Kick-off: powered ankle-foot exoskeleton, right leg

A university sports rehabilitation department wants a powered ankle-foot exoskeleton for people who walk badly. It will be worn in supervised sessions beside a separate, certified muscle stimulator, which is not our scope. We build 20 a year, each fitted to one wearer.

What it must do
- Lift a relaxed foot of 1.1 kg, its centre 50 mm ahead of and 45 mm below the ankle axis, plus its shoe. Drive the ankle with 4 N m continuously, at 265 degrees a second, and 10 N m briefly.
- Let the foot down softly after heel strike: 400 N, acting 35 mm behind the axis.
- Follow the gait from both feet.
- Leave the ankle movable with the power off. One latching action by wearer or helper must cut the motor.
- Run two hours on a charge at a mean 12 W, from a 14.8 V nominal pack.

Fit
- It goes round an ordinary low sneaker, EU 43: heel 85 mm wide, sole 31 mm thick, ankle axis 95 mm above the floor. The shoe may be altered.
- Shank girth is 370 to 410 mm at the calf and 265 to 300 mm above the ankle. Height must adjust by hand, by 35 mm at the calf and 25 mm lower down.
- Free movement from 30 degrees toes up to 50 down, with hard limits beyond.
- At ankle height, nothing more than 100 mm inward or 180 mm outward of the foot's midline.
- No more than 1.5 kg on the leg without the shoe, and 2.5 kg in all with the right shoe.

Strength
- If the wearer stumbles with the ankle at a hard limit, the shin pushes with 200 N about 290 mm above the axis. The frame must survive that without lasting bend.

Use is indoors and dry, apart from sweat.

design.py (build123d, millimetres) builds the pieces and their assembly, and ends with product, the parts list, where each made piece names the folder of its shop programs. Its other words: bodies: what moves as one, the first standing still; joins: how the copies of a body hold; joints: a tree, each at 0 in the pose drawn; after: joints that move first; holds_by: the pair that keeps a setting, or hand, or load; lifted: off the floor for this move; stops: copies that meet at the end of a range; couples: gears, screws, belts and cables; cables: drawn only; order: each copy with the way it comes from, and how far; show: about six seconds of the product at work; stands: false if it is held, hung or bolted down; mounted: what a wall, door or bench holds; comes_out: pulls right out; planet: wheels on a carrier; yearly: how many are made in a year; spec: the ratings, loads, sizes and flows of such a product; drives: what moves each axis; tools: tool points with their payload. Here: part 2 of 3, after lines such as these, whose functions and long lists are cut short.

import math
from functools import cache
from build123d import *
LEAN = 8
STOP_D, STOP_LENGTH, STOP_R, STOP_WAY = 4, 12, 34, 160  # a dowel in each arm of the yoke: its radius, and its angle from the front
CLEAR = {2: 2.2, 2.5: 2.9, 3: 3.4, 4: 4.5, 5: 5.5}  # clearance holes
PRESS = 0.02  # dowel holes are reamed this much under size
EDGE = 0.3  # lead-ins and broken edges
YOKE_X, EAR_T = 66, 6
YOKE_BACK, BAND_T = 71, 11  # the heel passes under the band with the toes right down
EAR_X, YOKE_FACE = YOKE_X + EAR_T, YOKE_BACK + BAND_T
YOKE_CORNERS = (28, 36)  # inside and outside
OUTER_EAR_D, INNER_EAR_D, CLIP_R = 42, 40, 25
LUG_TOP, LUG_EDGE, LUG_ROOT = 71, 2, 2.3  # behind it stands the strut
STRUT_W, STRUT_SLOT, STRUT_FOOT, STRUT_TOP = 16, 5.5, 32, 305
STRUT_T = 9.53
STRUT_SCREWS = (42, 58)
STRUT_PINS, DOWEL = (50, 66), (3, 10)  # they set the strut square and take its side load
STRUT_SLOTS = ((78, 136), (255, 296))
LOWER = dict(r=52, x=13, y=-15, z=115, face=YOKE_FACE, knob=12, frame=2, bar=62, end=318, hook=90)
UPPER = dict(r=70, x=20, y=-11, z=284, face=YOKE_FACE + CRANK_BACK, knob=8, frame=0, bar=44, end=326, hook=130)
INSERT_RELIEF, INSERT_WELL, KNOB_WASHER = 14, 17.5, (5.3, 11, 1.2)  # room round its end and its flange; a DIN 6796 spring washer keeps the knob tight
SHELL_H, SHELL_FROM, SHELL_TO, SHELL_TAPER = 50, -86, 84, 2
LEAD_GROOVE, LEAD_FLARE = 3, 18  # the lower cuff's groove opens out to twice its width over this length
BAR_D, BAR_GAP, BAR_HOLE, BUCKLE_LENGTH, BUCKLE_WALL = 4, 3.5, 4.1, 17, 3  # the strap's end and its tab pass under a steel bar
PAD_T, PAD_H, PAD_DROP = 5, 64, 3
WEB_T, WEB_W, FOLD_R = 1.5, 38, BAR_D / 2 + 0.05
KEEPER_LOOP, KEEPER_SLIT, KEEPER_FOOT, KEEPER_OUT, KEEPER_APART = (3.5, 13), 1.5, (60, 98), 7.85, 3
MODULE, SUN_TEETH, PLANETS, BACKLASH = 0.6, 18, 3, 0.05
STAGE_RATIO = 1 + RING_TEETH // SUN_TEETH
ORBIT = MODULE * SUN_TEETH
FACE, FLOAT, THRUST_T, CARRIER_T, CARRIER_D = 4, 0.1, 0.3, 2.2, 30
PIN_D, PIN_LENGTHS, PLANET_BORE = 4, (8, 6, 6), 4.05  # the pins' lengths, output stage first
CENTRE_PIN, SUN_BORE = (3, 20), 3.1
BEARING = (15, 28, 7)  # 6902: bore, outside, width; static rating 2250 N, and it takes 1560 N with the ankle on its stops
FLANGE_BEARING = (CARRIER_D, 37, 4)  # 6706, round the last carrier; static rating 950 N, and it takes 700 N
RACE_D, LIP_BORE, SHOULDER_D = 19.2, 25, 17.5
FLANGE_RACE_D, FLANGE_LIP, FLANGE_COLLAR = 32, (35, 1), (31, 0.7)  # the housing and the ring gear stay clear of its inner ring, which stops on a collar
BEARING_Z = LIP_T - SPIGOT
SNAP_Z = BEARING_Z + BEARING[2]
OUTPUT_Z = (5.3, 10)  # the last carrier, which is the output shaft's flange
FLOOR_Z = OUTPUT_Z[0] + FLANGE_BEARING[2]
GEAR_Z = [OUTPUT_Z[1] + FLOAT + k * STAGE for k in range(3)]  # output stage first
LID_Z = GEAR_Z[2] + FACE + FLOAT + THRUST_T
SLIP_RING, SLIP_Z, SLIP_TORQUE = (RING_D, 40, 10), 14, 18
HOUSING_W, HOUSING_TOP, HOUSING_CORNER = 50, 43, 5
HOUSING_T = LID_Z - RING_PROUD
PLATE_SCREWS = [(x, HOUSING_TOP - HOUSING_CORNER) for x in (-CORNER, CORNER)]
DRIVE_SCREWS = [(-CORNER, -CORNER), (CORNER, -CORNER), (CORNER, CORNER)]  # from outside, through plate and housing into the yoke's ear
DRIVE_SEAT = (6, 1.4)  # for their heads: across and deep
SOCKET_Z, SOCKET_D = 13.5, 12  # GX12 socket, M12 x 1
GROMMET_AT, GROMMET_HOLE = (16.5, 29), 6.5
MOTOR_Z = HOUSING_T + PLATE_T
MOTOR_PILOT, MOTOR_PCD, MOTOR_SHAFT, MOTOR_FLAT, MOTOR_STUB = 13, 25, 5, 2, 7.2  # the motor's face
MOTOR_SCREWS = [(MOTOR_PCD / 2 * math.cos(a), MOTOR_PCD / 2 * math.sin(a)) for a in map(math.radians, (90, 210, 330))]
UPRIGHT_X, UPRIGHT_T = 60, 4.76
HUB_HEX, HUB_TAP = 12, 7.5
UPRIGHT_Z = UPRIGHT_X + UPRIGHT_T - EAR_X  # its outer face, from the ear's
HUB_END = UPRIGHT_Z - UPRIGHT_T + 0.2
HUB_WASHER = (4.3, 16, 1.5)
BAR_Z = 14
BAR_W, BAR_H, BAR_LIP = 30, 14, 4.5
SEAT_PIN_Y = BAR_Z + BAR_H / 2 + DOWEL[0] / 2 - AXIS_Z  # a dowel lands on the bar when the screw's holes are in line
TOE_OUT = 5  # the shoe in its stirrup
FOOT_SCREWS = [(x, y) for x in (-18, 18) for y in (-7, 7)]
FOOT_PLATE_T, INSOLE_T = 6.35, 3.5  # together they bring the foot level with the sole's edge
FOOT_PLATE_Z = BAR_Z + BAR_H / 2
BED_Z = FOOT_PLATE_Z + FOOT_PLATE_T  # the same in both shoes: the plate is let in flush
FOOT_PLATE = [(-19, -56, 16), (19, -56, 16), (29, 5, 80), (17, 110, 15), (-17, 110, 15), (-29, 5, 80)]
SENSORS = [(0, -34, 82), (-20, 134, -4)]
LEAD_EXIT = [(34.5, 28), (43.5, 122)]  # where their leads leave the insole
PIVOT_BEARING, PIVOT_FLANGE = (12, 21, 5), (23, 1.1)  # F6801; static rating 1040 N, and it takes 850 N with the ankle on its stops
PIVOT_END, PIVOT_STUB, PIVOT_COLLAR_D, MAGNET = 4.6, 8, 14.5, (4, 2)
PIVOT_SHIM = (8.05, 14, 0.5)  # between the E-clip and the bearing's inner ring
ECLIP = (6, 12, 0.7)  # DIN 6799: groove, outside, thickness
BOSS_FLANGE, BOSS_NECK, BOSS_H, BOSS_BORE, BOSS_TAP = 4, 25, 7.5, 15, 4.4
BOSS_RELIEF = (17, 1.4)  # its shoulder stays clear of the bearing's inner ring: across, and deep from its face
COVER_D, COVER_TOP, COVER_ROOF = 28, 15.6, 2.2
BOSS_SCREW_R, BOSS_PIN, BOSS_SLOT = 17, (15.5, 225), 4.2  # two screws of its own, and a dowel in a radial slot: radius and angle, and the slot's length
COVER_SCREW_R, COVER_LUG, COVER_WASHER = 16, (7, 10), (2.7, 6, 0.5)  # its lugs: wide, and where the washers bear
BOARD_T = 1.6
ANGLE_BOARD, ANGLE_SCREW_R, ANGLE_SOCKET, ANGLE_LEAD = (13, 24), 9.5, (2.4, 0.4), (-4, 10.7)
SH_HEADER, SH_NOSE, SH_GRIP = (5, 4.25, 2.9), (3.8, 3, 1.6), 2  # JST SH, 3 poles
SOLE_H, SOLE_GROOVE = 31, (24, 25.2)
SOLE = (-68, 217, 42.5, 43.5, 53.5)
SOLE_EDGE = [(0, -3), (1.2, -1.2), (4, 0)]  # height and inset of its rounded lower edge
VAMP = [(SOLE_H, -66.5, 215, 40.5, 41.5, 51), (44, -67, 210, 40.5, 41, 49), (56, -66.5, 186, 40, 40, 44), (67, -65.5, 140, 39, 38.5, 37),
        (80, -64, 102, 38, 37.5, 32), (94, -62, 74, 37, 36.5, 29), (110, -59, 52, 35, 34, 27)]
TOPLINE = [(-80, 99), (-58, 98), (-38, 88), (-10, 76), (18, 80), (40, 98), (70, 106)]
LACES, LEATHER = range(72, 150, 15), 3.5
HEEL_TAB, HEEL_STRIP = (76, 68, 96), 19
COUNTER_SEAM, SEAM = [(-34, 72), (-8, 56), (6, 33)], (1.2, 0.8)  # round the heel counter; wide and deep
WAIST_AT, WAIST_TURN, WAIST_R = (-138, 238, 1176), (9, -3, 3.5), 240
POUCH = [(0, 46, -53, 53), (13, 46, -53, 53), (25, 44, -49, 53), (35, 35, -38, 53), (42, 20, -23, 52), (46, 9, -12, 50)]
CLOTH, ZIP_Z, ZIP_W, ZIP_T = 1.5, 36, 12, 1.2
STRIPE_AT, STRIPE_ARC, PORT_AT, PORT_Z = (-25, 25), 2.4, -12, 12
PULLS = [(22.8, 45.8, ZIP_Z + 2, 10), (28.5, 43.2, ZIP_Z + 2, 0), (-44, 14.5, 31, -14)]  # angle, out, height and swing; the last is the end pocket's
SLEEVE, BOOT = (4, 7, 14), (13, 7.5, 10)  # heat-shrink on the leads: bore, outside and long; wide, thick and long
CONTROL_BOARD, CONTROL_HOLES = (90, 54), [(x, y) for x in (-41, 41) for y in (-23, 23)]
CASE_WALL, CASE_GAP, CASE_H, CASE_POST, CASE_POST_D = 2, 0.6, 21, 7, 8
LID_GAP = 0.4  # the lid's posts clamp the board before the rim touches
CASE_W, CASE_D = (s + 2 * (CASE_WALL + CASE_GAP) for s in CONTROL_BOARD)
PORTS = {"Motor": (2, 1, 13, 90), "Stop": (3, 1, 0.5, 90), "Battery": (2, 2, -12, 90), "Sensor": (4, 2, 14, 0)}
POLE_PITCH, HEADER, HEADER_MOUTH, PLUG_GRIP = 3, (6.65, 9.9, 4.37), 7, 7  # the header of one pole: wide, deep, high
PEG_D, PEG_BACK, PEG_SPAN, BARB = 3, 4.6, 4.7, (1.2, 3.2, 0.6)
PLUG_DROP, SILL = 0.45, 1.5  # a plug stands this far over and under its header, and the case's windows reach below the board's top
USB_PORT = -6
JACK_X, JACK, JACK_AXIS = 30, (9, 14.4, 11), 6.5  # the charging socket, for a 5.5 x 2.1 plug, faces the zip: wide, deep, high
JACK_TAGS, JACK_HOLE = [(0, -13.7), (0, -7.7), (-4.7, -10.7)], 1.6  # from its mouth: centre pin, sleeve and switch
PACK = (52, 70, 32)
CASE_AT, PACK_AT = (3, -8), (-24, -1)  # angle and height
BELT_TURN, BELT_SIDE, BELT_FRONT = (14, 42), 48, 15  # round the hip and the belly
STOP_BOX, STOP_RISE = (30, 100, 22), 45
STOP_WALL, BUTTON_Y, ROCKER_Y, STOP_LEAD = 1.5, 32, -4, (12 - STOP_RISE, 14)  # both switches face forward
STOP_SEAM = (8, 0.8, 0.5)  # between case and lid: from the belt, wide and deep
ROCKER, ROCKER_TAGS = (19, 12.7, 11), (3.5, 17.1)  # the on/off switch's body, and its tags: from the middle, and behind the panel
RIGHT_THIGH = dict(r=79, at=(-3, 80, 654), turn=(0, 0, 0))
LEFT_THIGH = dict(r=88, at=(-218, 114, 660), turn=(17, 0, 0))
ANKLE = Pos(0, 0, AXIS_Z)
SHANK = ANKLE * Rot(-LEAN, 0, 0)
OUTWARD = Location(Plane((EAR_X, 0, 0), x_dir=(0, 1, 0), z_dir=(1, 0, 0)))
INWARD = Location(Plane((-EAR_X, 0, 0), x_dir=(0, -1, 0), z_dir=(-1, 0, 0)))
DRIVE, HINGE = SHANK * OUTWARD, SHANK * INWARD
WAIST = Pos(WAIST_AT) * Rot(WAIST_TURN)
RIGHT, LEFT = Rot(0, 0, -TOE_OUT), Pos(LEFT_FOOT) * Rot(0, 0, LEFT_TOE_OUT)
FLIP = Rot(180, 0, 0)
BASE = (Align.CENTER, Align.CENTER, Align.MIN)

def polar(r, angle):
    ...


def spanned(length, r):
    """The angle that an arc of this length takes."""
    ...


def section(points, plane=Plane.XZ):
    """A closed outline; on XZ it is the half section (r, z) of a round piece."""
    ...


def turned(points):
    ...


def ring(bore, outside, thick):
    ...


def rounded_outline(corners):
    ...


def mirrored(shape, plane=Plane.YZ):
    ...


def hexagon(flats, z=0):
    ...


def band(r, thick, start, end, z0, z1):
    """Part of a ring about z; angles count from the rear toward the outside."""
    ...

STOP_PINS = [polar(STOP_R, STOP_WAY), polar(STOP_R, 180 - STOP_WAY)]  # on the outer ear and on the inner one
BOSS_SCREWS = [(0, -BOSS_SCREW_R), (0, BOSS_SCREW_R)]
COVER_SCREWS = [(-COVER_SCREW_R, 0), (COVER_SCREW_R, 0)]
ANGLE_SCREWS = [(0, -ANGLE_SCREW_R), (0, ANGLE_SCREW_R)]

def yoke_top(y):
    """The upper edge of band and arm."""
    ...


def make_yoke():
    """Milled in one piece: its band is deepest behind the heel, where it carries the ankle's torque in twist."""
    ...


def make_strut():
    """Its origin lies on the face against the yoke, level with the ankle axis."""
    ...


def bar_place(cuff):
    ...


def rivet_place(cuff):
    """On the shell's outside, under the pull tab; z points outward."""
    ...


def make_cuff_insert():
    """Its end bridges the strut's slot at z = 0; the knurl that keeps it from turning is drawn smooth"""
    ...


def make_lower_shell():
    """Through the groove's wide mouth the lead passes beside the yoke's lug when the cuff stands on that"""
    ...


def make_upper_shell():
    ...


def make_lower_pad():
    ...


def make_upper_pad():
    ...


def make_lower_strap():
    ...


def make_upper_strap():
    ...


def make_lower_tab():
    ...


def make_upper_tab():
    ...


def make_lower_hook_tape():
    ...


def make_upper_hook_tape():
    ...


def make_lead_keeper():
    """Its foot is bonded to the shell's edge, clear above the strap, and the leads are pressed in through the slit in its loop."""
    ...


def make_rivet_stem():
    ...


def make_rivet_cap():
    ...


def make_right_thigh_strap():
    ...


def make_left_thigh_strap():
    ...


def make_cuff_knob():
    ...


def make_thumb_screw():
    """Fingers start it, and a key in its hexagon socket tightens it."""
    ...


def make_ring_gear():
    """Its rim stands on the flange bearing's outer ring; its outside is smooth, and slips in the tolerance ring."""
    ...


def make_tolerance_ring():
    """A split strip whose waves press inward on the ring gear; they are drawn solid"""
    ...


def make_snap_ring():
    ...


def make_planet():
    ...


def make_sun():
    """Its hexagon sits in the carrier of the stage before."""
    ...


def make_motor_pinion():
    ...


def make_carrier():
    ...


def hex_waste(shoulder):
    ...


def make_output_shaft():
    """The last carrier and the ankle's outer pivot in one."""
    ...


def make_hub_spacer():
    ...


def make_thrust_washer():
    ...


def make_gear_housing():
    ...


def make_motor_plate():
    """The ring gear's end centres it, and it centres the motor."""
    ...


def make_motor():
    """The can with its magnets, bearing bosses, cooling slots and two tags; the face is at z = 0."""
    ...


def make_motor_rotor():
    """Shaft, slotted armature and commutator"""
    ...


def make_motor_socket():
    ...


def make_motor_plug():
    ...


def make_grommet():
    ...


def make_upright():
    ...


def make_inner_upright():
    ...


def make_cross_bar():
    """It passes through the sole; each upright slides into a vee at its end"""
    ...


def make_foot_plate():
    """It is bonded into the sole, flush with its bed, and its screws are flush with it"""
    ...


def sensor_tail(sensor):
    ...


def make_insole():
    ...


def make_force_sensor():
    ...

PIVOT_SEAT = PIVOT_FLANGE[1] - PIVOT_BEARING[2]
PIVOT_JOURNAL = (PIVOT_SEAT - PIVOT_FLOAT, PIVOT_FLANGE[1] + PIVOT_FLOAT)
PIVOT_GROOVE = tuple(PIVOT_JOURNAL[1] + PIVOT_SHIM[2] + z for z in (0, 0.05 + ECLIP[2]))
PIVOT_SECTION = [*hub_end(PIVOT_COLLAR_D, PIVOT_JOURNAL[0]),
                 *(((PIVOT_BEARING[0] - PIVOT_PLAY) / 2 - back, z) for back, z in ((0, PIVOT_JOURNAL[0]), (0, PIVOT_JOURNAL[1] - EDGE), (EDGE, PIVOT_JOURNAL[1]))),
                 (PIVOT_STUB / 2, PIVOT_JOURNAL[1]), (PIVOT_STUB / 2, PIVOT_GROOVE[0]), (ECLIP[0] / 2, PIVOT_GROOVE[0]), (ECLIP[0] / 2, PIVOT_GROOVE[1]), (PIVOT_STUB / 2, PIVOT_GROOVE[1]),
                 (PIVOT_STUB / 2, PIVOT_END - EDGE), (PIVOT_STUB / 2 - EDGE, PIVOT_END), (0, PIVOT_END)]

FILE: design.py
def make_inner_pivot():
    with BuildPart() as pivot:
        revolve(section(PIVOT_SECTION), Axis.Z)
        add(hex_waste(UPRIGHT_Z), mode=Mode.SUBTRACT)
        with Locations(Pos(0, 0, HUB_END) * FLIP):
            Hole(4 / 2, HUB_TAP)
            Hole(3.3 / 2, HUB_TAP + 1.2)
        with Locations((0, 0, PIVOT_END)):
            Hole((MAGNET[0] + 0.1) / 2, MAGNET[1])
    return pivot.part


BOSS_RECESS = PIVOT_FLANGE[0] + 0.06
BOSS_SECTION = [(BOSS_RECESS / 2, 0), (INNER_EAR_D / 2, 0), (INNER_EAR_D / 2, BOSS_FLANGE - 0.5), (INNER_EAR_D / 2 - 0.5, BOSS_FLANGE), (BOSS_NECK / 2, BOSS_FLANGE), (BOSS_NECK / 2, BOSS_H - 0.5),
                (BOSS_NECK / 2 - 0.5, BOSS_H), (BOSS_BORE / 2, BOSS_H), (BOSS_BORE / 2, BOSS_RELIEF[1]), (BOSS_RELIEF[0] / 2, BOSS_RELIEF[1]),
                (BOSS_RELIEF[0] / 2, PIVOT_FLANGE[1]), (BOSS_RECESS / 2, PIVOT_FLANGE[1])]


def boss_slot():
    with BuildSketch() as slot, PolarLocations(BOSS_PIN[0], 1, BOSS_PIN[1]):
        SlotOverall(BOSS_SLOT, DOWEL[0] + PRESS)
    return slot.sketch


def make_inner_boss():
    """It clamps the bearing's flange, which centres it; a dowel clocks it, and it stays put with the angle board when the cover comes off."""
    with BuildPart() as boss:
        revolve(section(BOSS_SECTION), Axis.Z)
        extrude(boss_slot(), BOSS_FLANGE, dir=(0, 0, 1), mode=Mode.SUBTRACT)
        with Locations((0, 0, BOSS_H)):
            with Locations(*BOSS_SCREWS):
                Hole(CLEAR[3] / 2)
            with Locations(*COVER_SCREWS):
                Hole(2.5 / 2)
            with Locations(*ANGLE_SCREWS):
                Hole(2 / 2, BOSS_TAP)
                Hole(1.6 / 2, BOSS_TAP + 0.8)
    return boss.part


def make_sensor_cover():
    skirt, (lug, seat) = BOSS_FLANGE, COVER_LUG
    with BuildPart() as cover:
        with Locations((0, 0, skirt)):
            Cylinder(COVER_D / 2, COVER_TOP - skirt, align=BASE)
        chamfer(cover.faces().sort_by(Axis.Z)[-1].edges(), 1.5)
        with BuildSketch(Plane.XY.offset(skirt)):
            SlotCenterToCenter(2 * COVER_SCREW_R, lug)
        extrude(amount=seat - skirt)
        Cylinder(BOSS_NECK / 2 + 0.2, BOSS_H + 0.2, align=BASE, mode=Mode.SUBTRACT)
        with BuildSketch():
            Circle(BOSS_NECK / 2 + 0.2)
            Rectangle(ANGLE_BOARD[0] + 0.6, COVER_D, mode=Mode.INTERSECT)
        extrude(amount=COVER_TOP - COVER_ROOF, mode=Mode.SUBTRACT)
        with Locations(*[(x, y, COVER_TOP) for x, y in COVER_SCREWS]):
            CounterBoreHole(CLEAR[2.5] / 2, COVER_WASHER[1] / 2 + 0.2, COVER_TOP - seat)
        with BuildSketch(Plane.XZ):  # a notch for the lead
            SlotCenterPoint((ANGLE_LEAD[0], skirt), ANGLE_LEAD, LEAD_GROOVE)
        extrude(amount=-COVER_D, mode=Mode.SUBTRACT)
    return cover.part


def angle_board_outline():
    with BuildSketch() as outline:
        Circle(ANGLE_BOARD[1] / 2)
        Rectangle(ANGLE_BOARD[0], 2 * ANGLE_BOARD[1], mode=Mode.INTERSECT)
    return outline.sketch


def make_angle_board():
    with BuildPart() as board:
        extrude(angle_board_outline(), BOARD_T)
        with Locations(*ANGLE_SCREWS):
            Hole(CLEAR[2] / 2)
    return board.part


def sh_nose(tight=0.0):
    """The plug's nose, with a rib along each lower edge as its key."""
    wide, high = SH_NOSE[0] + tight, SH_NOSE[2] + tight
    with BuildSketch(Plane.XZ) as nose, Locations((0, SH_HEADER[2] / 2)):
        Rectangle(wide, high)
        Rectangle(wide + 0.6, high / 2, align=(Align.CENTER, Align.MAX))
    return nose.sketch


def make_angle_header():
    with BuildPart() as header:
        Box(*SH_HEADER, align=(Align.CENTER, Align.MAX, Align.MIN))
        extrude(sh_nose(), SH_NOSE[1] + 0.2, dir=(0, -1, 0), mode=Mode.SUBTRACT)
    return header.part


def make_angle_receptacle():
    with BuildPart() as plug:
        with Locations((0, 0, SH_HEADER[2] / 2)):
            Box(SH_HEADER[0], SH_GRIP, SH_HEADER[2] - 0.2, align=(Align.CENTER, Align.MIN, Align.CENTER))
        extrude(sh_nose(2 * PRESS), SH_NOSE[1], dir=(0, -1, 0))
    return plug.part


def make_lead_clip():
    """A P-clip whose eye lies along x, above its screw."""
    with BuildPart() as clip:
        with BuildSketch(Plane.YZ):
            Rectangle(7, 1, align=(Align.CENTER, Align.MIN))
            with Locations((5.4, 2.2)):
                Circle(2.2)
                Rectangle(2.4, 2.2, align=(Align.MAX, Align.MAX))
                Circle(1.2, mode=Mode.SUBTRACT)
        extrude(amount=3.5, both=True)
        Hole(CLEAR[3] / 2)
    return clip.part


# ================================================================ Sneakers

def last_outline(row, grow=0.0):
    z, back, front, heel, waist, ball = row
    back, front, heel, waist, ball = back - grow, front + grow, heel + grow, waist + grow, ball + grow
    along = lambda share: back + share * (front - back)
    outside = [(0.76 * heel, back + 0.22 * heel), (heel, back + 0.9 * heel), (waist, along(0.45)), (ball + 2, along(0.68)), (0.78 * ball, along(0.87))]
    inside = [(-0.84 * ball, along(0.9)), (2 - ball, along(0.7)), (3 - waist, along(0.45)), (-heel, back + 0.9 * heel), (-0.76 * heel, back + 0.22 * heel)]
    with BuildSketch(Plane.XY.offset(z)) as outline:
        with BuildLine():
            Spline((-0.12 * ball, front), *inside, (0, back), *outside, periodic=True)
        make_face()
    return outline.sketch


@cache
def vamp(grow=0.0):
    """The solid form of the right shoe's upper."""
    with BuildPart() as form:
        loft([last_outline((row[0] + (grow * 0.6 if k else min(grow, 0)), *row[1:]), grow) for k, row in enumerate(VAMP)])
    return form.part


def sole(slotted):
    with BuildPart() as part:
        loft([last_outline((z, *SOLE), grow) for z, grow in (*SOLE_EDGE, (SOLE_GROOVE[0], 0))], ruled=True)
        extrude(last_outline((SOLE_GROOVE[0], *SOLE), -1), SOLE_GROOVE[1] - SOLE_GROOVE[0], dir=(0, 0, 1))
        extrude(last_outline((SOLE_GROOVE[1], *SOLE)), SOLE_H - SOLE_GROOVE[1], dir=(0, 0, 1))
        extrude(last_outline((BED_Z, *VAMP[0][1:]), -LEATHER), SOLE_H, dir=(0, 0, 1), mode=Mode.SUBTRACT)
        with BuildSketch(Plane.YZ):  # toe spring
            with BuildLine():
                spring = TangentArc((120, -0.1), (225, 13), tangent=(1, 0))
                Polyline(spring @ 1, (225, -1), (120, -1), spring @ 0)
            make_face()
        extrude(amount=70, both=True, mode=Mode.SUBTRACT)
        if slotted:
            with Locations(Pos(0, 0, BAR_Z - BAR_H / 2) * Rot(0, 0, TOE_OUT)):
                Box(2 * UPRIGHT_X, BAR_W + 0.2, BAR_H + 0.1, align=BASE, mode=Mode.SUBTRACT)
            with BuildSketch(Plane.XY.offset(FOOT_PLATE_Z)):  # the foot plate's recess
                add(rounded_outline(FOOT_PLATE))
                offset(amount=0.2)
            extrude(amount=FOOT_PLATE_T, dir=(0, 0, 1), mode=Mode.SUBTRACT)
    return part.part


@cache
def make_right_upper():
    with BuildPart() as upper:
        add(vamp())
        with BuildPart(mode=Mode.PRIVATE) as laces:
            with BuildSketch(Plane.XY.offset(60)), Locations(*[(-2, y) for y in LACES]):
                SlotOverall(40, 7)
            extrude(amount=50)
            add(vamp(2), mode=Mode.INTERSECT)
        add(laces.part)
        with BuildPart(mode=Mode.SUBTRACT):
            with BuildSketch(Plane.YZ):
                SlotArc(Edge.make_three_point_arc(*COUNTER_SEAM), SEAM[0])
            extrude(amount=70, both=True)
            add(vamp(-SEAM[1]), mode=Mode.SUBTRACT)
        add(vamp(-LEATHER), mode=Mode.SUBTRACT)
        with BuildSketch(Plane.YZ):
            with BuildLine():
                top = Spline(*TOPLINE)
                Polyline(top @ 1, (TOPLINE[-1][0], 130), (TOPLINE[0][0], 130), top @ 0)
            make_face()
        extrude(amount=70, both=True, mode=Mode.SUBTRACT)
    return upper.part


@cache
def make_right_heel_tab():
    """The padded tab and the strip that covers the heel seam."""
    wide, low, high = HEEL_TAB
    with BuildPart() as tab:
        with BuildSketch(Plane.XZ.offset(30)):
            with BuildLine():
                top = ThreePointArc((-wide / 2 + 2, low + 10), (0, high), (wide / 2 - 2, low + 10))
                Polyline(top @ 1, (wide / 2 - 6, low), (HEEL_STRIP / 2, low), (HEEL_STRIP / 2, SOLE_H + 1), (-HEEL_STRIP / 2, SOLE_H + 1), (-HEEL_STRIP / 2, low), (6 - wide / 2, low), top @ 0)
            make_face()
        extrude(amount=50)
        add(vamp(1.2), mode=Mode.INTERSECT)
        add(vamp(), mode=Mode.SUBTRACT)
    return tab.part


def make_right_sole():
    return sole(True)


def make_left_sole():
    return mirrored(sole(False))


def make_left_upper():
    return mirrored(make_right_upper())


def make_left_heel_tab():
    return mirrored(make_right_heel_tab())


# ================================================================ Waist pouch and controller

def on_waist(angle, out, z):
    """A place on the pouch's arc: x along it, y up, z away from the wearer's back."""
    return Rot(0, 0, angle) * Pos(0, -WAIST_R - out, z) * Rot(90, 0, 0)


@cache
def pouch_form(grow=0.0):
    rows = [(-row[0], *row[1:]) for row in POUCH[:0:-1]] + POUCH
    with BuildPart() as form:
        for k, (angle, thick, low, high) in enumerate(rows):
            angle += math.copysign(spanned(grow, WAIST_R), angle) * (k in (0, len(rows) - 1))
            with BuildSketch(Plane.XZ.rotated((0, 0, angle - 90))), Locations((WAIST_R + thick / 2, (low + high) / 2)):
                RectangleRounded(thick + 2 * grow, high - low + 2 * grow, 0.4 * thick + grow)
        loft()
    return form.part


def make_pouch():
    with BuildPart() as bag:
        add(pouch_form())
        add(pouch_form(-CLOTH), mode=Mode.SUBTRACT)
        split(bisect_by=Plane.XY.offset(ZIP_Z), keep=Keep.BOTTOM)
        with Locations(on_waist(PORT_AT, POUCH[0][1] + 2, PORT_Z)):
            Hole(3, 8)
        for side in (-1, 1):  # where the sensor lead and the stop lead leave
            with Locations(on_waist(side * 42, 20, ZIP_Z - 4)):
                Box(14, 12, 20, mode=Mode.SUBTRACT)
    return bag.part


def make_pouch_flap():
    with BuildPart() as flap:
        add(pouch_form())
        add(pouch_form(-CLOTH), mode=Mode.SUBTRACT)
        split(bisect_by=Plane.XY.offset(ZIP_Z), keep=Keep.TOP)
    return flap.part


def sewn_on(patch, thick, over=0.0):
    """What lies of patch within a layer on the pouch's outside."""
    with BuildPart() as layer:
        add(patch)
        add(pouch_form(over + thick), mode=Mode.INTERSECT)
        add(pouch_form(over), mode=Mode.SUBTRACT)
    return layer.part


def make_zip():
    with BuildPart() as zipper:
        add(sewn_on(band(WAIST_R + 12, 60, -43, 43, ZIP_Z, ZIP_Z + ZIP_W), ZIP_T).solids().sort_by(SortBy.VOLUME)[-1])
    return zipper.part


def make_zip_pull():
    with BuildPart() as pull:
        Box(7, 9, 3, align=BASE)
        with BuildSketch():
            SlotCenterPoint((0, -18), (0, 0), 4)
            SlotCenterPoint((0, -40), (0, -28), 8)
        extrude(amount=3)
    return pull.part


def stripe(angle):
    return sewn_on(band(WAIST_R + 20, 40, angle - STRIPE_ARC / 2, angle + STRIPE_ARC / 2, -60, ZIP_Z), 0.6)


def zip_loop(angle):
    """The stripe's end, which crosses the zip."""
    return sewn_on(band(WAIST_R + 20, 40, angle - STRIPE_ARC / 2, angle + STRIPE_ARC / 2, ZIP_Z, ZIP_Z + ZIP_W), 0.6, ZIP_T)


def make_left_zip_loop():
    return zip_loop(STRIPE_AT[0])


def make_right_zip_loop():
    return zip_loop(STRIPE_AT[1])


def make_left_stripe():
    return stripe(STRIPE_AT[0])


def make_right_stripe():
    return stripe(STRIPE_AT[1])


def make_lead_port():
    with BuildPart() as port:
        add(sewn_on(band(WAIST_R + 30, 30, PORT_AT - 2.6, PORT_AT + 4.6, PORT_Z - 11, PORT_Z + 22), 2))
        with Locations(on_waist(PORT_AT, POUCH[0][1] + 4, PORT_Z)):
            Hole(2.2, 8)
    return port.part


def make_pouch_stud():
    return turned([(0, 0), (8, 0), (8, 1.5), (6.5, 3), (0, 3)])


BELT_START = on_waist(POUCH[-1][0], POUCH[-1][1] / 2, sum(POUCH[-1][2:]) / 2)
BELT_HIP = BELT_START * Pos(0, 0, -BELT_TURN[0]) * Rot(0, BELT_TURN[1], 0) * Pos(0, 0, BELT_TURN[0])


def make_belt():
    """Webbing from end to end of the pouch, with its buckle in front."""
    end, hip, side = BELT_START.position, BELT_HIP.position, (BELT_HIP * Pos(BELT_SIDE, 0, 0)).position
    heading = polar(1, POUCH[-1][0])
    with BuildPart() as belt:
        with BuildLine():
            TangentArc(end, hip, tangent=heading)
            Line(hip, side)
            Spline(side, (0, BELT_FRONT, end.Z), tangents=(side - hip, (-1, 0)), tangent_scalars=(1.0, 1.3))
        with BuildSketch(Plane(end, x_dir=(0, 0, 1), z_dir=heading)):
            Rectangle(WEB_W, WEB_T)
        sweep()
        mirror(about=Plane.YZ)
        with BuildSketch(Plane.XZ.offset(-BELT_FRONT - 5)), Locations((0, end.Z)):
            RectangleRounded(64, 46, 8)
        extrude(amount=10)
    return belt.part


def case_outline(inset=0.0):
    with BuildSketch() as outline:
        RectangleRounded(CASE_W - 2 * inset, CASE_D - 2 * inset, 5 - inset)
    return outline.sketch


def make_controller_case():
    seat = CASE_POST + BOARD_T
    with BuildPart() as case:
        extrude(case_outline(), CASE_H - LID_GAP)
        extrude(Plane.XY.offset(CASE_WALL) * case_outline(CASE_WALL), CASE_H, mode=Mode.SUBTRACT)
        with Locations(*CONTROL_HOLES):
            Cylinder(CASE_POST_D / 2, CASE_POST, align=BASE)
            with Locations((0, 0, CASE_POST)):  # heat-set inserts M3
                Hole(4 / 2, 5.5)
        with Locations((0, 0, seat - SILL)):
            with Locations((-CASE_W / 2, 0)):
                Box(6, 38, CASE_H, align=BASE, mode=Mode.SUBTRACT)
            for x, wide in ((PORTS["Sensor"][2], 20), (JACK_X, 13)):
                with Locations((x, CASE_D / 2)):
                    Box(wide, 6, CASE_H, align=BASE, mode=Mode.SUBTRACT)
            with Locations((CASE_W / 2, USB_PORT)):
                Box(6, 12, CASE_H, align=BASE, mode=Mode.SUBTRACT)
    return case.part


def make_controller_lid():
    """Its posts hold the board down; the outside is at z = 0."""
    with BuildPart() as lid:
        extrude(case_outline(), CASE_WALL)
        with Locations(*CONTROL_HOLES):
            Cylinder(3.2, CASE_WALL + CASE_H - CASE_POST - BOARD_T, align=BASE)
            Hole(CLEAR[3] / 2)
        with BuildSketch(), GridLocations(7, 0, 6, 1):  # vents
            SlotOverall(30, 2.5, rotation=90)
        extrude(amount=CASE_WALL, mode=Mode.SUBTRACT)
    return lid.part


def control_board_outline():
    with BuildSketch() as outline:
        RectangleRounded(*CONTROL_BOARD, 3)
    return outline.sketch


def port_place(name):
    """The middle of a header's mouth, on the board's edge; y points out of it."""
    *_, along, turn = PORTS[name]
    return (Pos(-CONTROL_BOARD[0] / 2, along) if turn else Pos(along, CONTROL_BOARD[1] / 2)) * Rot(0, 0, turn)


def pegs(name):
    return [(x, -PEG_BACK) for x in ((-PEG_SPAN / 2, PEG_SPAN / 2) if PORTS[name][0] > 3 else (0,))]


def make_controller_board():
    with BuildPart() as board:
        extrude(control_board_outline(), BOARD_T)
        with Locations(*CONTROL_HOLES):
            Hole(3.2 / 2)
        with Locations(*[port_place(name) * Pos(peg) for name in PORTS for peg in pegs(name)]):
            Hole(PEG_D / 2)
        with Locations((JACK_X, CONTROL_BOARD[1] / 2)), Locations(*JACK_TAGS):
            Hole(JACK_HOLE / 2)
    return board.part


def header_size(name):
    columns, rows = PORTS[name][:2]
    return HEADER[0] + POLE_PITCH * (columns - 1), HEADER[2] + POLE_PITCH * (rows - 1)


def keyed_poles(name, side):
    """The poles seen from the mouth; the first has two corners cut, so that the plug goes in one way only."""
    with BuildSketch() as poles:
        with Locations((0, header_size(name)[1] / 2)), GridLocations(POLE_PITCH, POLE_PITCH, *PORTS[name][:2]):
            Rectangle(side, side)
        chamfer(poles.faces()[0].vertices().group_by(Axis.Y)[0], side - 1.8)
    return Plane.XZ * poles.sketch


def make_header(name):
    """Its soldered pins are not drawn"""
    wide, high = header_size(name)
    with BuildPart() as header:
        Box(wide, HEADER[1], high, align=(Align.CENTER, Align.MAX, Align.MIN))
        extrude(keyed_poles(name, 2.6), HEADER_MOUTH, dir=(0, -1, 0), mode=Mode.SUBTRACT)
        extrude(section([(-BARB[0], high), (-BARB[1], high + BARB[2]), (-BARB[1], high)], Plane.YZ), 0.7, both=True)
        with Locations(*pegs(name)):
            Cylinder(PEG_D / 2 - 0.05, 3, align=(Align.CENTER, Align.CENTER, Align.MAX))
    return header.part


def make_receptacle(name):
    """The plug on a lead; its latch drops behind the header's ramp."""
    wide, high = header_size(name)
    arm, hook = high + BARB[2] + 0.1, -BARB[1] - 0.05
    with BuildPart() as plug:
        with Locations((0, 0, high / 2)):
            Box(wide - 2.8, PLUG_GRIP, high + 2 * PLUG_DROP, align=(Align.CENTER, Align.MIN, Align.CENTER))
        extrude(keyed_poles(name, 2.5), HEADER_MOUTH - 0.2, dir=(0, -1, 0))
        extrude(section([(3, high), (4, high), (4, arm), (PLUG_GRIP, arm + 0.6), (PLUG_GRIP, arm + 1.4), (4, arm + 0.8), (hook - 2, arm + 0.8), (hook - 2, arm), (hook - 0.8, high + 0.05),
                         (hook, high + 0.05), (hook, arm), (3, arm)], Plane.YZ), 1.7, both=True)
    return plug.part


def make_charge_socket():
    """Its mouth lies at y = 0; its soldered tags are not drawn"""
    with BuildPart() as jack:
        Box(*JACK, align=(Align.CENTER, Align.MAX, Align.MIN))
        with BuildSketch(Plane.XZ), Locations((0, JACK_AXIS)):
            Circle(6.3 / 2)
            Circle(2 / 2, mode=Mode.SUBTRACT)
        extrude(amount=9, mode=Mode.SUBTRACT)
    return jack.part


def block(wide, high, thick, edge):
    with BuildPart() as part:
        Box(wide, high, thick, align=BASE)
        fillet(part.edges(), edge)
    return part.part


def make_battery():
    return block(*PACK, 4)


def on_stop_box(y):
    """A place on the box's front; z points out of it, x down it."""
    return Pos(STOP_BOX[0] / 2, y, STOP_BOX[2] / 2) * Rot(0, 90, 0) * Rot(0, 0, -90)


def make_stop_switch():
    """Its clip hooks over the belt; its case also takes the on/off switch."""
    with BuildPart() as switch:
        add(block(*STOP_BOX, 4))
        add(Pos(0, 0, STOP_WALL) * block(*(size - 2 * STOP_WALL for size in STOP_BOX), 4 - STOP_WALL), mode=Mode.SUBTRACT)
        with BuildSketch(Plane.XY.offset(STOP_SEAM[0])):
            Rectangle(*(size + 2 for size in STOP_BOX[:2]))
            RectangleRounded(*(size - 2 * STOP_SEAM[2] for size in STOP_BOX[:2]), 4 - STOP_SEAM[2], mode=Mode.SUBTRACT)
        extrude(amount=STOP_SEAM[1], mode=Mode.SUBTRACT)
        with Locations(on_stop_box(BUTTON_Y)):  # the contact block
            Box(14, 14, 18, align=(Align.CENTER, Align.CENTER, Align.MAX))
        with Locations(on_stop_box(ROCKER_Y)):
            Box(*ROCKER[:2], 4 * STOP_WALL, mode=Mode.SUBTRACT)
        with Locations(Pos(-STOP_BOX[0] / 2, *STOP_LEAD) * Rot(0, -90, 0)):
            Hole(6 / 2, 2 * STOP_WALL)
        with Locations((0, -STOP_RISE + 3, -WEB_T - 1.5)):
            Box(18, WEB_W + 2, 1.5, align=BASE)
            with Locations((0, WEB_W / 2 - 1, 0)):
                Box(18, 4, WEB_T + 2, align=BASE)
    return switch.part


def make_power_switch():
    with BuildPart() as switch:
        Box(*ROCKER, align=(Align.CENTER, Align.CENTER, Align.MAX))
        Box(21, 15, 2, align=BASE)
        extrude(section([(-8.3, 2), (8.3, 2), (8.3, 5.1), (-8.3, 3.1)]), 5, both=True)
        with Locations((-ROCKER_TAGS[0], 0), (ROCKER_TAGS[0], 0)):
            Box(0.8, 4.8, ROCKER_TAGS[1], align=(Align.CENTER, Align.CENTER, Align.MAX))
    return switch.part


def make_stop_button():
    return turned([(0, 0), (5, 0), (5, 4), (9, 4), (9, 7), (6, 9), (0, 9.5)])


def make_inline_connector():
    with BuildPart() as plug:
        Box(7, 6, 22)
        chamfer(plug.edges(), 0.8)
        with Locations((0, -3.5, 2)):  # the latch
            Box(3, 1.6, 10)
    return plug.part


def make_shoe_connector():
    with BuildPart() as plug:
        Box(10, 6, 26)
        chamfer(plug.edges(), 1.2)
        with Locations((0, -3.5, 2)):
            Box(4, 1.6, 10)
    return plug.part


def make_sensor_connector():
    with BuildPart() as plug:
        Box(14, 8, 32)
        chamfer(plug.edges(), 1.2)
        with Locations((0, -4.5, 2)):
            Box(5, 1.6, 14)
    return plug.part


def make_lead_sleeve():
    return ring(*SLEEVE)


def make_connector_boot():
    """Three leads leave the sensor connector through it."""
    wide, thick, long = BOOT
    with BuildPart() as boot:
        with BuildSketch():
            RectangleRounded(wide, thick, 2)
            SlotOverall(wide - 2, 3, mode=Mode.SUBTRACT)
        extrude(amount=-long)
    return boot.part


# ================================================================ Standard parts

def screw(d, length, head, key, depth):
    """head: its half section from the shank outward and up."""
    top = head[-1][1]
    with BuildPart() as part:
        revolve(section([(0, -length), (0.4 * d, -length), (d / 2, 0.1 * d - length), *head, (0, top)]), Axis.Z)
        extrude(hexagon(key, top), -depth, mode=Mode.SUBTRACT)
    return part.part


def make_cap_screw(d, length):
    r, key = {2: (1.9, 1.5), 3: (2.75, 2.5)}[d]
    return screw(d, length, [(d / 2, 0), (r, 0), (r, 0.9 * d), (r - 0.1 * d, d)], key, 0.55 * d)


def make_button_screw(d, length):
    r, high, key = {2.5: (2.35, 1.4, 1.5), 3: (2.85, 1.65, 2), 4: (3.8, 2.2, 2.5)}[d]
    return screw(d, length, [(d / 2, 0), (r, 0), (r, 0.15 * high), (0.8 * r, 0.65 * high), (0.45 * r, high)], key, 0.6 * high)


def make_countersunk_screw(d, length):
    return screw(d, length, [(d / 2, -0.62 * d), (1.12 * d, 0)], {3: 2, 4: 2.5}[d], 0.44 * d)


def make_dowel(d, length):
    c = d / 10
    return turned([(0, 0), (d / 2 - c, 0), (d / 2, c), (d / 2, length - c), (d / 2 - c, length), (0, length)])


def make_insert(d, length):
    return turned([(d / 2, -length), (d / 2 + 0.5, -length), (d / 2 + 0.5, 0), (d / 2, 0)])


def make_pivot_outer_ring():
    r, flange = PIVOT_BEARING[1] / 2, PIVOT_FLANGE[0] / 2
    bore = PIVOT_COLLAR_D / 2 + 0.4
    return turned([(bore, PIVOT_SEAT), (r - EDGE, PIVOT_SEAT), (r, PIVOT_SEAT + EDGE), (r, 0), (flange, 0), (flange, PIVOT_FLANGE[1]), (bore, PIVOT_FLANGE[1])])


def make_e_clip():
    groove, outside, thick = ECLIP
    with BuildPart() as clip:
        add(ring(groove, outside, thick))
        Box(0.82 * groove, outside, 2 * thick, align=(Align.CENTER, Align.MIN, Align.CENTER), mode=Mode.SUBTRACT)
    return clip.part


def make_magnet():
    return turned([(0, 0), (MAGNET[0] / 2, 0), (MAGNET[0] / 2, MAGNET[1]), (0, MAGNET[1])])


# ================================================================ Places

def cuff_place(cuff):
    return SHANK * Pos(cuff["x"], cuff["y"], cuff["z"])


def behind_strut(cuff, back):
    return SHANK * Pos(0, -cuff["face"] - back, cuff["z"] + cuff["knob"]) * Rot(90, 0, 0)


def drive(z, angle=0.0, x=0.0, y=0.0):
    return DRIVE * Pos(x, y, z) * Rot(0, 0, angle)


def upright_on(at, way):
    return Location(Plane(at, x_dir=Vector(0, 1, 0).cross(Vector(way)), z_dir=way))


# Each carrier's angle in the ring, from the output inward; the sun of a stage stands at the next one's
TURNS = [LEAN]
for _ in range(3):
    TURNS.append(STAGE_RATIO * TURNS[-1] + 180 / SUN_TEETH)
ORBITS = [(stage, TURNS[stage] + 360 / PLANETS * k) for stage in range(3) for k in range(PLANETS)]

CARRIER_Z = [OUTPUT_Z[0], *(z - FLOAT - CARRIER_T for z in GEAR_Z[1:])]
FOOT_DRIVE, FOOT_HINGE = ANKLE * OUTWARD, ANKLE * INWARD
SOCKET = DRIVE * Pos(0, HOUSING_TOP, SOCKET_Z) * Rot(-90, 0, 0)
ANGLE_PORT = HINGE * Pos(-ANGLE_SOCKET[0], ANGLE_SOCKET[1], BOSS_H + BOARD_T)
CASE = WAIST * on_waist(CASE_AT[0], CLOTH, CASE_AT[1])
PORT = {name: CASE * Pos(0, 0, CASE_POST + BOARD_T) * port_place(name) for name in PORTS}
BATTERY = WAIST * on_waist(PACK_AT[0], CLOTH, PACK_AT[1])
STOP = WAIST * BELT_HIP * Pos(BELT_SIDE / 2 + 4, STOP_RISE, WEB_T / 2)
POWER = STOP * on_stop_box(ROCKER_Y)
SENSOR_PLACES = ([RIGHT * Pos(x, y, BED_Z) * Rot(0, 0, way) for x, y, way in SENSORS]
                 + [LEFT * Pos(-x, y, BED_Z) * Rot(0, 0, 180 - way) for x, y, way in SENSORS])
HIP_JOINT, CALF_JOINT = upright_on((-171, -50, 978), (-0.18, 0, 1)), upright_on((92, 16, 262), (0, 0, 1))
RIGHT_SHOE_JOINT, LEFT_SHOE_JOINT = upright_on((69, 42, 127), (0.35, 0, 1)), upright_on((-190, 128, 60), (-0.3, 0.75, 0.6))
SENSOR_JOINT = upright_on((-316, 30, 1178), (0, 0, 1))
POUCH_SLEEVE, SHOE_SLEEVE = upright_on((-192, -55, 1082), (0, -0.1, 1)), LEFT_SHOE_JOINT * Pos(0, 0, 14)
CUFF_JOINT = upright_on((-62, 56, 392), (-0.6, 0.25, 0.75))

if __name__ == "__main__":
    planet, sun, carrier, thrust, insert = make_planet(), make_sun(), make_carrier(), make_thrust_washer(), make_cuff_insert()
    dowel, thumb, knob, insole, sensor = make_dowel(*DOWEL), make_thumb_screw(), make_cuff_knob(), make_insole(), make_force_sensor()
    pin_places = [drive(GEAR_Z[stage] + FACE - THRUST_T - PIN_LENGTHS[stage], 0, *polar(ORBIT, a)) for stage, a in ORBITS]
    hub_ends = [side * Pos(0, 0, UPRIGHT_Z - UPRIGHT_T) * FLIP for side in (FOOT_DRIVE, FOOT_HINGE)]
    bar_ends = [Pos(side * (UPRIGHT_X + UPRIGHT_T), 0, BAR_Z) * Rot(0, side * 90, 0) for side in (1, -1)]
    assembly = Compound(children=[
        SHANK * make_yoke(),  # Yoke-1
        SHANK * Pos(0, -YOKE_FACE) * make_strut(),  # Strut-1
        *[SHANK * Pos(0, -YOKE_FACE - STRUT_T, z) * Rot(90, 0, 0) * make_button_screw(4, 16) for z in STRUT_SCREWS],  # Strut screw
        *[SHANK * Pos(0, DOWEL[1] / 2 - YOKE_FACE, z) * Rot(90, 0, 0) * dowel for z in STRUT_PINS],  # Strut pin
        *[side * Pos(x, y, -STOP_LENGTH) * make_dowel(STOP_D, STOP_LENGTH) for side, (x, y) in zip((DRIVE, HINGE), STOP_PINS)],  # Stop pin
        cuff_place(LOWER) * make_lower_shell(),  # Lower shell-1
        cuff_place(UPPER) * make_upper_shell(),  # Upper shell-1
        cuff_place(LOWER) * Pos(0, SHELL_TAPER, -PAD_DROP) * make_lower_pad(),  # Lower pad-1
        cuff_place(UPPER) * Pos(0, SHELL_TAPER, -PAD_DROP) * make_upper_pad(),  # Upper pad-1
        cuff_place(LOWER) * make_lower_strap(),  # Lower strap-1
        cuff_place(UPPER) * make_upper_strap(),  # Upper strap-1
        cuff_place(LOWER) * make_lower_tab(),  # Lower tab-1
        cuff_place(UPPER) * make_upper_tab(),  # Upper tab-1
        cuff_place(LOWER) * make_lower_hook_tape(),  # Lower hook tape-1
        cuff_place(UPPER) * make_upper_hook_tape(),  # Upper hook tape-1
        cuff_place(UPPER) * make_lead_keeper(),  # Lead keeper-1
        *[cuff_place(cuff) * rivet_place(cuff) * make_rivet_stem() for cuff in (LOWER, UPPER)],  # Rivet stem
        *[cuff_place(cuff) * rivet_place(cuff) * make_rivet_cap() for cuff in (LOWER, UPPER)],  # Rivet cap
        *[cuff_place(cuff) * Pos(*bar_place(cuff), -SHELL_H / 2) * make_dowel(BAR_D, SHELL_H) for cuff in (LOWER, UPPER)],  # Buckle bar
        *[behind_strut(cuff, 0) * insert for cuff in (LOWER, UPPER)],  # Cuff insert
        *[behind_strut(cuff, STRUT_T) * ring(*KNOB_WASHER) for cuff in (LOWER, UPPER)],  # Knob washer
        *[behind_strut(cuff, STRUT_T + KNOB_WASHER[2]) * knob for cuff in (LOWER, UPPER)],  # Cuff knob
        DRIVE * make_gear_housing(),  # Gear housing-1
        *[drive(MOTOR_Z - DRIVE_SEAT[1], 0, x, y) * make_cap_screw(3, 35) for x, y in DRIVE_SCREWS],  # Housing screw
        drive(BEARING_Z) * ring(RACE_D + 0.4, *BEARING[1:]),  # Output bearing outer ring-1
        drive(BEARING_Z) * ring(BEARING[0], RACE_D, BEARING[2]),  # Output bearing inner ring-1
        drive(SNAP_Z) * make_snap_ring(),  # Snap ring-1
        drive(OUTPUT_Z[0]) * ring(FLANGE_RACE_D + 0.4, *FLANGE_BEARING[1:]),  # Flange bearing outer ring-1
        drive(OUTPUT_Z[0]) * ring(FLANGE_BEARING[0], FLANGE_RACE_D, FLANGE_BEARING[2]),  # Flange bearing inner ring-1
        drive(SLIP_Z) * make_tolerance_ring(),  # Tolerance ring-1
        drive(FLOOR_Z) * make_ring_gear(),  # Ring gear-1
        FOOT_DRIVE * make_output_shaft(),  # Output shaft-1
        drive(GEAR_Z[2] - 0.5 - CENTRE_PIN[1]) * make_dowel(*CENTRE_PIN),  # Centre pin-1
        *[drive(CARRIER_Z[stage], TURNS[stage]) * carrier for stage in (1, 2)],  # Carrier
        *[drive(GEAR_Z[stage], TURNS[stage + 1]) * sun for stage in (0, 1)],  # Sun
        *[place * make_dowel(PIN_D, PIN_LENGTHS[0]) for place in pin_places[:PLANETS]],  # Output pin
        *[place * make_dowel(PIN_D, PIN_LENGTHS[1]) for place in pin_places[PLANETS:]],  # Planet pin
        *[drive(GEAR_Z[stage], (2 - STAGE_RATIO) * a, *polar(ORBIT, a)) * planet for stage, a in ORBITS],  # Planet
        *[drive(z + FACE + FLOAT) * thrust for z in GEAR_Z],  # Thrust washer
        drive(MOTOR_Z - MOTOR_STUB - FLOAT, TURNS[3]) * make_motor_pinion(),  # Motor pinion-1
        drive(HOUSING_T) * make_motor_plate(),  # Motor plate-1
        drive(MOTOR_Z) * make_motor(),  # Motor-1
        drive(MOTOR_Z, TURNS[3]) * make_motor_rotor(),  # Motor rotor-1
        *[drive(LID_Z, 0, x, y) * FLIP * make_countersunk_screw(3, 6) for x, y in MOTOR_SCREWS],  # Motor screw
        *[drive(MOTOR_Z, 0, x, y) * make_cap_screw(3, 10) for x, y in PLATE_SCREWS],  # Plate screw
        drive(HOUSING_T, 0, *GROMMET_AT) * make_grommet(),  # Grommet-1
        SOCKET * make_motor_socket(),  # Motor socket-1
        SOCKET * make_motor_plug(),  # Motor plug-1
        drive(UPRIGHT_Z) * make_hub_spacer(),  # Hub spacer-1
        ANKLE * Location(Plane.YZ.offset(UPRIGHT_X)) * make_upright(),  # Upright-1
        ANKLE * Location(Plane.YZ.offset(-UPRIGHT_X)) * make_inner_upright(),  # Inner upright-1
        *[side * Pos(0, SEAT_PIN_Y, UPRIGHT_Z - DOWEL[1]) * dowel for side in (FOOT_DRIVE, FOOT_HINGE)],  # Seat pin
        *[end * ring(*HUB_WASHER) for end in hub_ends],  # Hub washer
        *[end * Pos(0, 0, HUB_WASHER[2]) * make_button_screw(4, 8) for end in hub_ends],  # Hub screw
        FOOT_HINGE * make_inner_pivot(),  # Inner pivot-1
        HINGE * make_pivot_outer_ring(),  # Pivot bearing outer ring-1
        HINGE * Pos(0, 0, PIVOT_SEAT) * ring(PIVOT_BEARING[0], PIVOT_COLLAR_D + 0.4, PIVOT_BEARING[2]),  # Pivot bearing inner ring-1
        HINGE * Pos(0, 0, PIVOT_JOURNAL[1]) * ring(*PIVOT_SHIM),  # Pivot shim-1
        HINGE * Pos(0, 0, PIVOT_GROOVE[0]) * make_e_clip(),  # E-clip-1
        HINGE * Pos(0, 0, PIVOT_END - MAGNET[1]) * make_magnet(),  # Magnet-1
        HINGE * make_inner_boss(),  # Inner boss-1
        HINGE * Pos(*polar(*BOSS_PIN), -EAR_T) * dowel,  # Boss pin-1
        *[HINGE * Pos(x, y, BOSS_FLANGE) * make_button_screw(3, 10) for x, y in BOSS_SCREWS],  # Boss screw
        HINGE * Pos(0, 0, BOSS_H + BOARD_T) * Rot(0, 180, 0) * make_angle_board(),  # Angle board-1
        ANGLE_PORT * make_angle_header(),  # Angle header-1
        ANGLE_PORT * make_angle_receptacle(),  # Angle receptacle-1
        *[HINGE * Pos(x, y, BOSS_H + BOARD_T) * make_cap_screw(2, 5) for x, y in ANGLE_SCREWS],  # Board screw
        HINGE * make_sensor_cover(),  # Sensor cover-1
        *[HINGE * Pos(x, y, COVER_LUG[1]) * ring(*COVER_WASHER) for x, y in COVER_SCREWS],  # Cover washer
        *[HINGE * Pos(x, y, COVER_LUG[1] + COVER_WASHER[2]) * make_button_screw(2.5, 10) for x, y in COVER_SCREWS],  # Cover screw
        HINGE * Pos(0, CLIP_R) * make_lead_clip(),  # Lead clip-1
        HINGE * Pos(0, CLIP_R, 1) * make_button_screw(3, 6),  # Clip screw-1
        Pos(0, 0, BAR_Z) * make_cross_bar(),  # Cross bar-1
        *[end * thumb for end in bar_ends],  # Thumb screw
        RIGHT * Pos(0, 0, FOOT_PLATE_Z) * make_foot_plate(),  # Foot plate-1
        *[Pos(x, y, BED_Z) * make_countersunk_screw(4, 16) for x, y in FOOT_SCREWS],  # Foot screw
        *[place * sensor for place in SENSOR_PLACES],  # Force sensor
        RIGHT * Pos(0, 0, BED_Z) * insole,  # Insole-1
        LEFT * Pos(0, 0, BED_Z + INSOLE_T) * Rot(0, 180, 0) * insole,  # Insole-2
        RIGHT * make_right_sole(),  # Right sole-1
        RIGHT * make_right_upper(),  # Right upper-1
        RIGHT * make_right_heel_tab(),  # Right heel tab-1
        LEFT * make_left_sole(),  # Left sole-1
        LEFT * make_left_upper(),  # Left upper-1
        LEFT * make_left_heel_tab(),  # Left heel tab-1
        Location(RIGHT_THIGH["at"], RIGHT_THIGH["turn"]) * make_right_thigh_strap(),  # Right thigh strap-1
        Location(LEFT_THIGH["at"], LEFT_THIGH["turn"]) * make_left_thigh_strap(),  # Left thigh strap-1
        WAIST * make_pouch(),  # Pouch-1
        WAIST * make_pouch_flap(),  # Pouch flap-1
        WAIST * make_zip(),  # Zip-1
        WAIST * make_left_stripe(),  # Left stripe-1
        WAIST * make_right_stripe(),  # Right stripe-1
        WAIST * make_lead_port(),  # Lead port-1
        WAIST * on_waist(PORT_AT - 4.4, POUCH[0][1], PORT_Z) * make_pouch_stud(),  # Pouch stud-1
        *[WAIST * on_waist(a, out, z) * Rot(0, 0, swing) * make_zip_pull() for a, out, z, swing in PULLS],  # Zip pull
        WAIST * make_left_zip_loop(),  # Left zip loop-1
        WAIST * make_right_zip_loop(),  # Right zip loop-1
        WAIST * make_belt(),  # Belt-1
        CASE * make_controller_case(),  # Controller case-1
        *[CASE * Pos(x, y, CASE_POST) * make_insert(3, 4) for x, y in CONTROL_HOLES],  # Case insert
        CASE * Pos(0, 0, CASE_POST) * make_controller_board(),  # Controller board-1
        PORT["Motor"] * make_header("Motor"),  # Motor header-1
        PORT["Motor"] * make_receptacle("Motor"),  # Motor receptacle-1
        PORT["Stop"] * make_header("Stop"),  # Stop header-1
        PORT["Stop"] * make_receptacle("Stop"),  # Stop receptacle-1
        PORT["Battery"] * make_header("Battery"),  # Battery header-1
        PORT["Battery"] * make_receptacle("Battery"),  # Battery receptacle-1
        PORT["Sensor"] * make_header("Sensor"),  # Sensor header-1
        PORT["Sensor"] * make_receptacle("Sensor"),  # Sensor receptacle-1
        CASE * Pos(JACK_X, CONTROL_BOARD[1] / 2, CASE_POST + BOARD_T) * make_charge_socket(),  # Charge socket-1
        CASE * Pos(0, 0, CASE_H + CASE_WALL) * FLIP * make_controller_lid(),  # Controller lid-1
        *[CASE * Pos(x, y, CASE_H + CASE_WALL) * make_button_screw(3, 20) for x, y in CONTROL_HOLES],  # Case screw
        BATTERY * make_battery(),  # Battery-1
        STOP * make_stop_switch(),  # Stop switch-1
        STOP * on_stop_box(BUTTON_Y) * make_stop_button(),  # Stop button-1
        POWER * make_power_switch(),  # Power switch-1
        *[place * make_inline_connector() for place in (HIP_JOINT, CALF_JOINT)],  # Inline connector
        CUFF_JOINT * make_inline_connector(),  # Cuff connector-1
        *[place * make_shoe_connector() for place in (RIGHT_SHOE_JOINT, LEFT_SHOE_JOINT)],  # Shoe connector
        SENSOR_JOINT * make_sensor_connector(),  # Sensor connector-1
        SENSOR_JOINT * Pos(0, 0, -17) * make_connector_boot(),  # Connector boot-1
        *[place * make_lead_sleeve() for place in (POUCH_SLEEVE, SHOE_SLEEVE)],  # Lead sleeve
    ])


def made(name, material, finish, **more):
    return {name: {"folder": name.lower().replace(" ", "_"), "material": material, "finish": finish, **more}}


def bought(name, what, **more):
    return {name: {"bought": what, **more}}


def copies(name, *numbers):
    return [f"{name}-{n}" for n in numbers]


def thread(male, d, pitch, start, end):
    return {"male": male, "d": d, "pitch": pitch, "from": list(start), "to": list(end)}


def at(frame, x, y, z):
    return [round(v, 3) for v in (frame * Pos(x, y, z)).position]


def way(frame, x, y, z):
    return [round(v, 6) for v in (frame * Pos(x, y, z)).position - frame.position]


def put(names, direction=None, travel=40, **more):
    step = {"put": names if isinstance(names, list) else [names], **more}
    return {**step, "from": direction, "travel": travel} if direction else step


BLACK, WEBBING, SHELL = "#1c1c1e anodised aluminium", "#18181a fabric", "#232326 plastic"
MOTOR_KT, RATED_AMPS, PEAK_AMPS = 0.035, 2.4, 6  # N m an ampere; the peak is the bridge's limit
MOTOR = f"flat brushed DC motor with neodymium magnets, 50 x 33, 15 V 32 W, 0.76 ohm, {MOTOR_KT} N m/A, {RATED_AMPS} A rated"
FLANGE_UNIT = "thin-section ball bearing 6706, 30 x 37 x 4"
PIVOT_UNIT = "flanged ball bearing F6801-2RS, 12 x 21 x 5"
STOP_UNIT = "latching stop switch, normally closed, 24 V 10 A, in a case with a belt clip"
SOLE_WHITE, SHOE_WHITE, SHOE_BLACK = "#efeee8 rubber", "#f4f4f0 leather", "#1a1a1a leather"
OWN_SHOE = "the wearer's left sneaker, EU 43"
POUCH_UNIT = "running belt with a zipped pouch"
OUT, IN, UP, DOWN = [1, 0, 0], [-1, 0, 0], [0, 0, 1], [0, 0, -1]
SHIN_UP, SHIN_BACK, SHIN_FRONT = way(SHANK, 0, 0, 1), way(SHANK, 0, -1, 0), way(SHANK, 0, 1, 0)
CARRIERS = ("foot", "second carrier", "first carrier")  # the body that carries each stage's planets
SUN_JOINTS = ("second carrier", "first carrier", "motor")
PLANET_PIN_NAMES = [*copies("Output pin", 1, 2, 3), *copies("Planet pin", 1, 2, 3, 4, 5, 6)]
DOWELS = {"Output pin": (PIN_D, PIN_LENGTHS[0]), "Planet pin": (PIN_D, PIN_LENGTHS[1]), "Centre pin": CENTRE_PIN, "Stop pin": (STOP_D, STOP_LENGTH), "Strut pin": DOWEL, "Seat pin": DOWEL, "Boss pin": DOWEL}
SUNS = ("Sun-1", "Sun-2", "Motor pinion-1")
CUFFS = (("Lower", 1), ("Upper", 2))
# A cuff slides until its knob's stud meets the slot's end; the lower one comes down on the yoke's lug first
CUFF_TRAVEL = [[end + way * (STRUT_SLOT - 5) / 2 - cuff["z"] - cuff["knob"] for end, way in zip(slot, (-1, 1))] for cuff, slot in zip((LOWER, UPPER), STRUT_SLOTS)]
CUFF_TRAVEL[0][0] = LUG_TOP + SHELL_H / 2 - LOWER["z"]
RATED_TORQUE, PEAK_TORQUE = (round(amps * MOTOR_KT * STAGE_RATIO ** 3 * 0.75, 1) for amps in (RATED_AMPS, PEAK_AMPS))
SPEED = 265  # degrees a second at the rated torque: 296 rad/s at the motor, which takes 296 x 0.035 + 2.4 x 0.76 = 12.2 V
CUFF_LOAD = 200  # the shin on the upper cuff, with the ankle on its stops


def lead(d, finish, *stations):
    """A cable through stations (body, point) or (body, point, direction); elsewhere it heads from the station before to the next."""
    points = [Vector(station[1]) for station in stations]
    through = []
    for k, (body, point, *given) in enumerate(stations):
        heading = Vector(given[0]) if given else sum(((b - a).normalized() for a, b in zip(points[max(k - 1, 0):k + 1], points[max(k - 1, 0) + 1:k + 2])), Vector())
        through.append([body, [round(v, 2) for v in point], [round(v, 3) for v in heading.normalized()]])
    return {"d": d, "finish": finish, "through": through}


def on(frame, point, heading=None, body="shank"):
    return (body, at(frame, *point), way(frame, *heading)) if heading else (body, at(frame, *point))


def free(*points):
    return [("shank", point) for point in points]


def kept(aside):
    """A lead's way through the keeper on the upper cuff; it is straight for the cuff's whole travel."""
    return [on(SHANK, (UPPER["x"] + UPPER["r"] + KEEPER_OUT, UPPER["y"] + aside, z), (0, 0, -1)) for z in (316, 235)]


def in_pouch(angle, out, z):
    return on(WAIST * on_waist(angle, out, z), (0, 0, 0))


def beside(stations, apart, wires):
    """The stations of a wire that lies so many wires aside."""
    return [(body, list(Vector(point) + Vector(apart).normalized() * wires * WIRE), *rest) for body, point, *rest in stations]


def pair(*stations, apart=(0, 1, 0)):
    """A red and a black wire of 0.75 mm2, side by side."""
    return [lead(WIRE, RED, *beside(stations, apart, -0.5)), lead(WIRE, DARK, *beside(stations, apart, 0.5))]


def through_sleeve(sleeve):
    return [on(sleeve, (0, 0, z), (0, 0, -1)) for z in (SLEEVE[2], 0)]


def out_of_boot(x):
    return [on(SENSOR_JOINT, (x, 0, z), (0, 0, -1)) for z in (-16, -17 - BOOT[2])]


def plug_end(name):
    return on(PORT[name], (0, PLUG_GRIP, header_size(name)[1] / 2), (0, 1, 0))


def motor_lead(side, *loop):
    """From the socket's pin through the wire chamber and the grommet, then in a short arc to the motor's tag; epoxy holds the arcs to the can."""
    x, y = GROMMET_AT[0], GROMMET_AT[1] - side * 0.95
    return lead(WIRE, WHITE, on(DRIVE, (-2 * side, HOUSING_TOP - 9.5, SOCKET_Z), (0, -1, 0)), on(DRIVE, (7.5, y - 1.5, 14), (1, -0.3, 0.2)),
                *(on(DRIVE, (x, y, z), (0, 0, 1)) for z in (HOUSING_T - 3, MOTOR_Z + 10)), *(on(DRIVE, point) for point in loop[:-1]), loop[-1])


def over_yoke(angle):
    """A lead on the band's upper edge, so many degrees into the inner corner."""
    x, y = polar(YOKE_CORNERS[0] + EAR_T / 2, 270 - angle)
    x, y = x - YOKE_X + YOKE_CORNERS[0], y - YOKE_BACK + YOKE_CORNERS[0]
    return on(SHANK, (x, y, yoke_top(y) + 1.8))


def sensor_leads(shoe, side, body, *onward):
    """The stranded twin lead of each force sensor, along its slot in the insole, where silicone seals it and its joints, and up the shoe's outer wall.
    The ball's runs back beside the insole's edge, so that only this lead crosses the shoe's crease."""
    leads = []
    for k, (sensor, (x, y), wall) in enumerate(zip(SENSORS, LEAD_EXIT, LEAD_WALLS)):
        tail = sensor_tail(sensor)
        middle = (tail + Vector(x, y) * 2) / 3
        route = [(tail.X, tail.Y, BED_Z + 0.8), (middle.X, middle.Y, BED_Z + 2), *wall, (29, 4 + 4 * k, 78)]
        leads.append(lead(1.4, "#6a2c24 plastic", *(on(shoe, (side * a, b, c), body=body) for a, b, c in route), *onward))
    return leads


LEAD_WALLS = [[(34, 28, BED_Z + 11), (32, 21, 58)], [(44.2, 121.2, BED_Z + 2.5), (45.3, 112, BED_Z + 2.5), (42.5, 93, BED_Z + 4), (35.5, 56, BED_Z + 12), (33, 33, 58)]]
WIRE, RED, DARK, GREY, WHITE = 1.8, "#b4283c plastic", "#2a2224 plastic", "#8a8c8c plastic", "#eceee8 plastic"
WAIST_UP, CASE_UP = way(WAIST, 0, 0, 1), way(CASE, 0, 0, 1)
TO_SWITCHES = [plug_end("Stop"), in_pouch(-14.5, 12, 2), in_pouch(-15, 10, 18), in_pouch(-8, 28, 28), in_pouch(5, 30, 28), in_pouch(20, 24, 28), in_pouch(34, 14, 30), in_pouch(40.5, 15, 31),
               in_pouch(44, 22, 31), on(STOP, (-STOP_BOX[0] / 2, *STOP_LEAD), (1, 0, 0))]
ROCKER_ENDS = [on(POWER, (x, 0, -ROCKER_TAGS[1]), (0, 0, 1)) for x in (ROCKER_TAGS[0], -ROCKER_TAGS[0])]
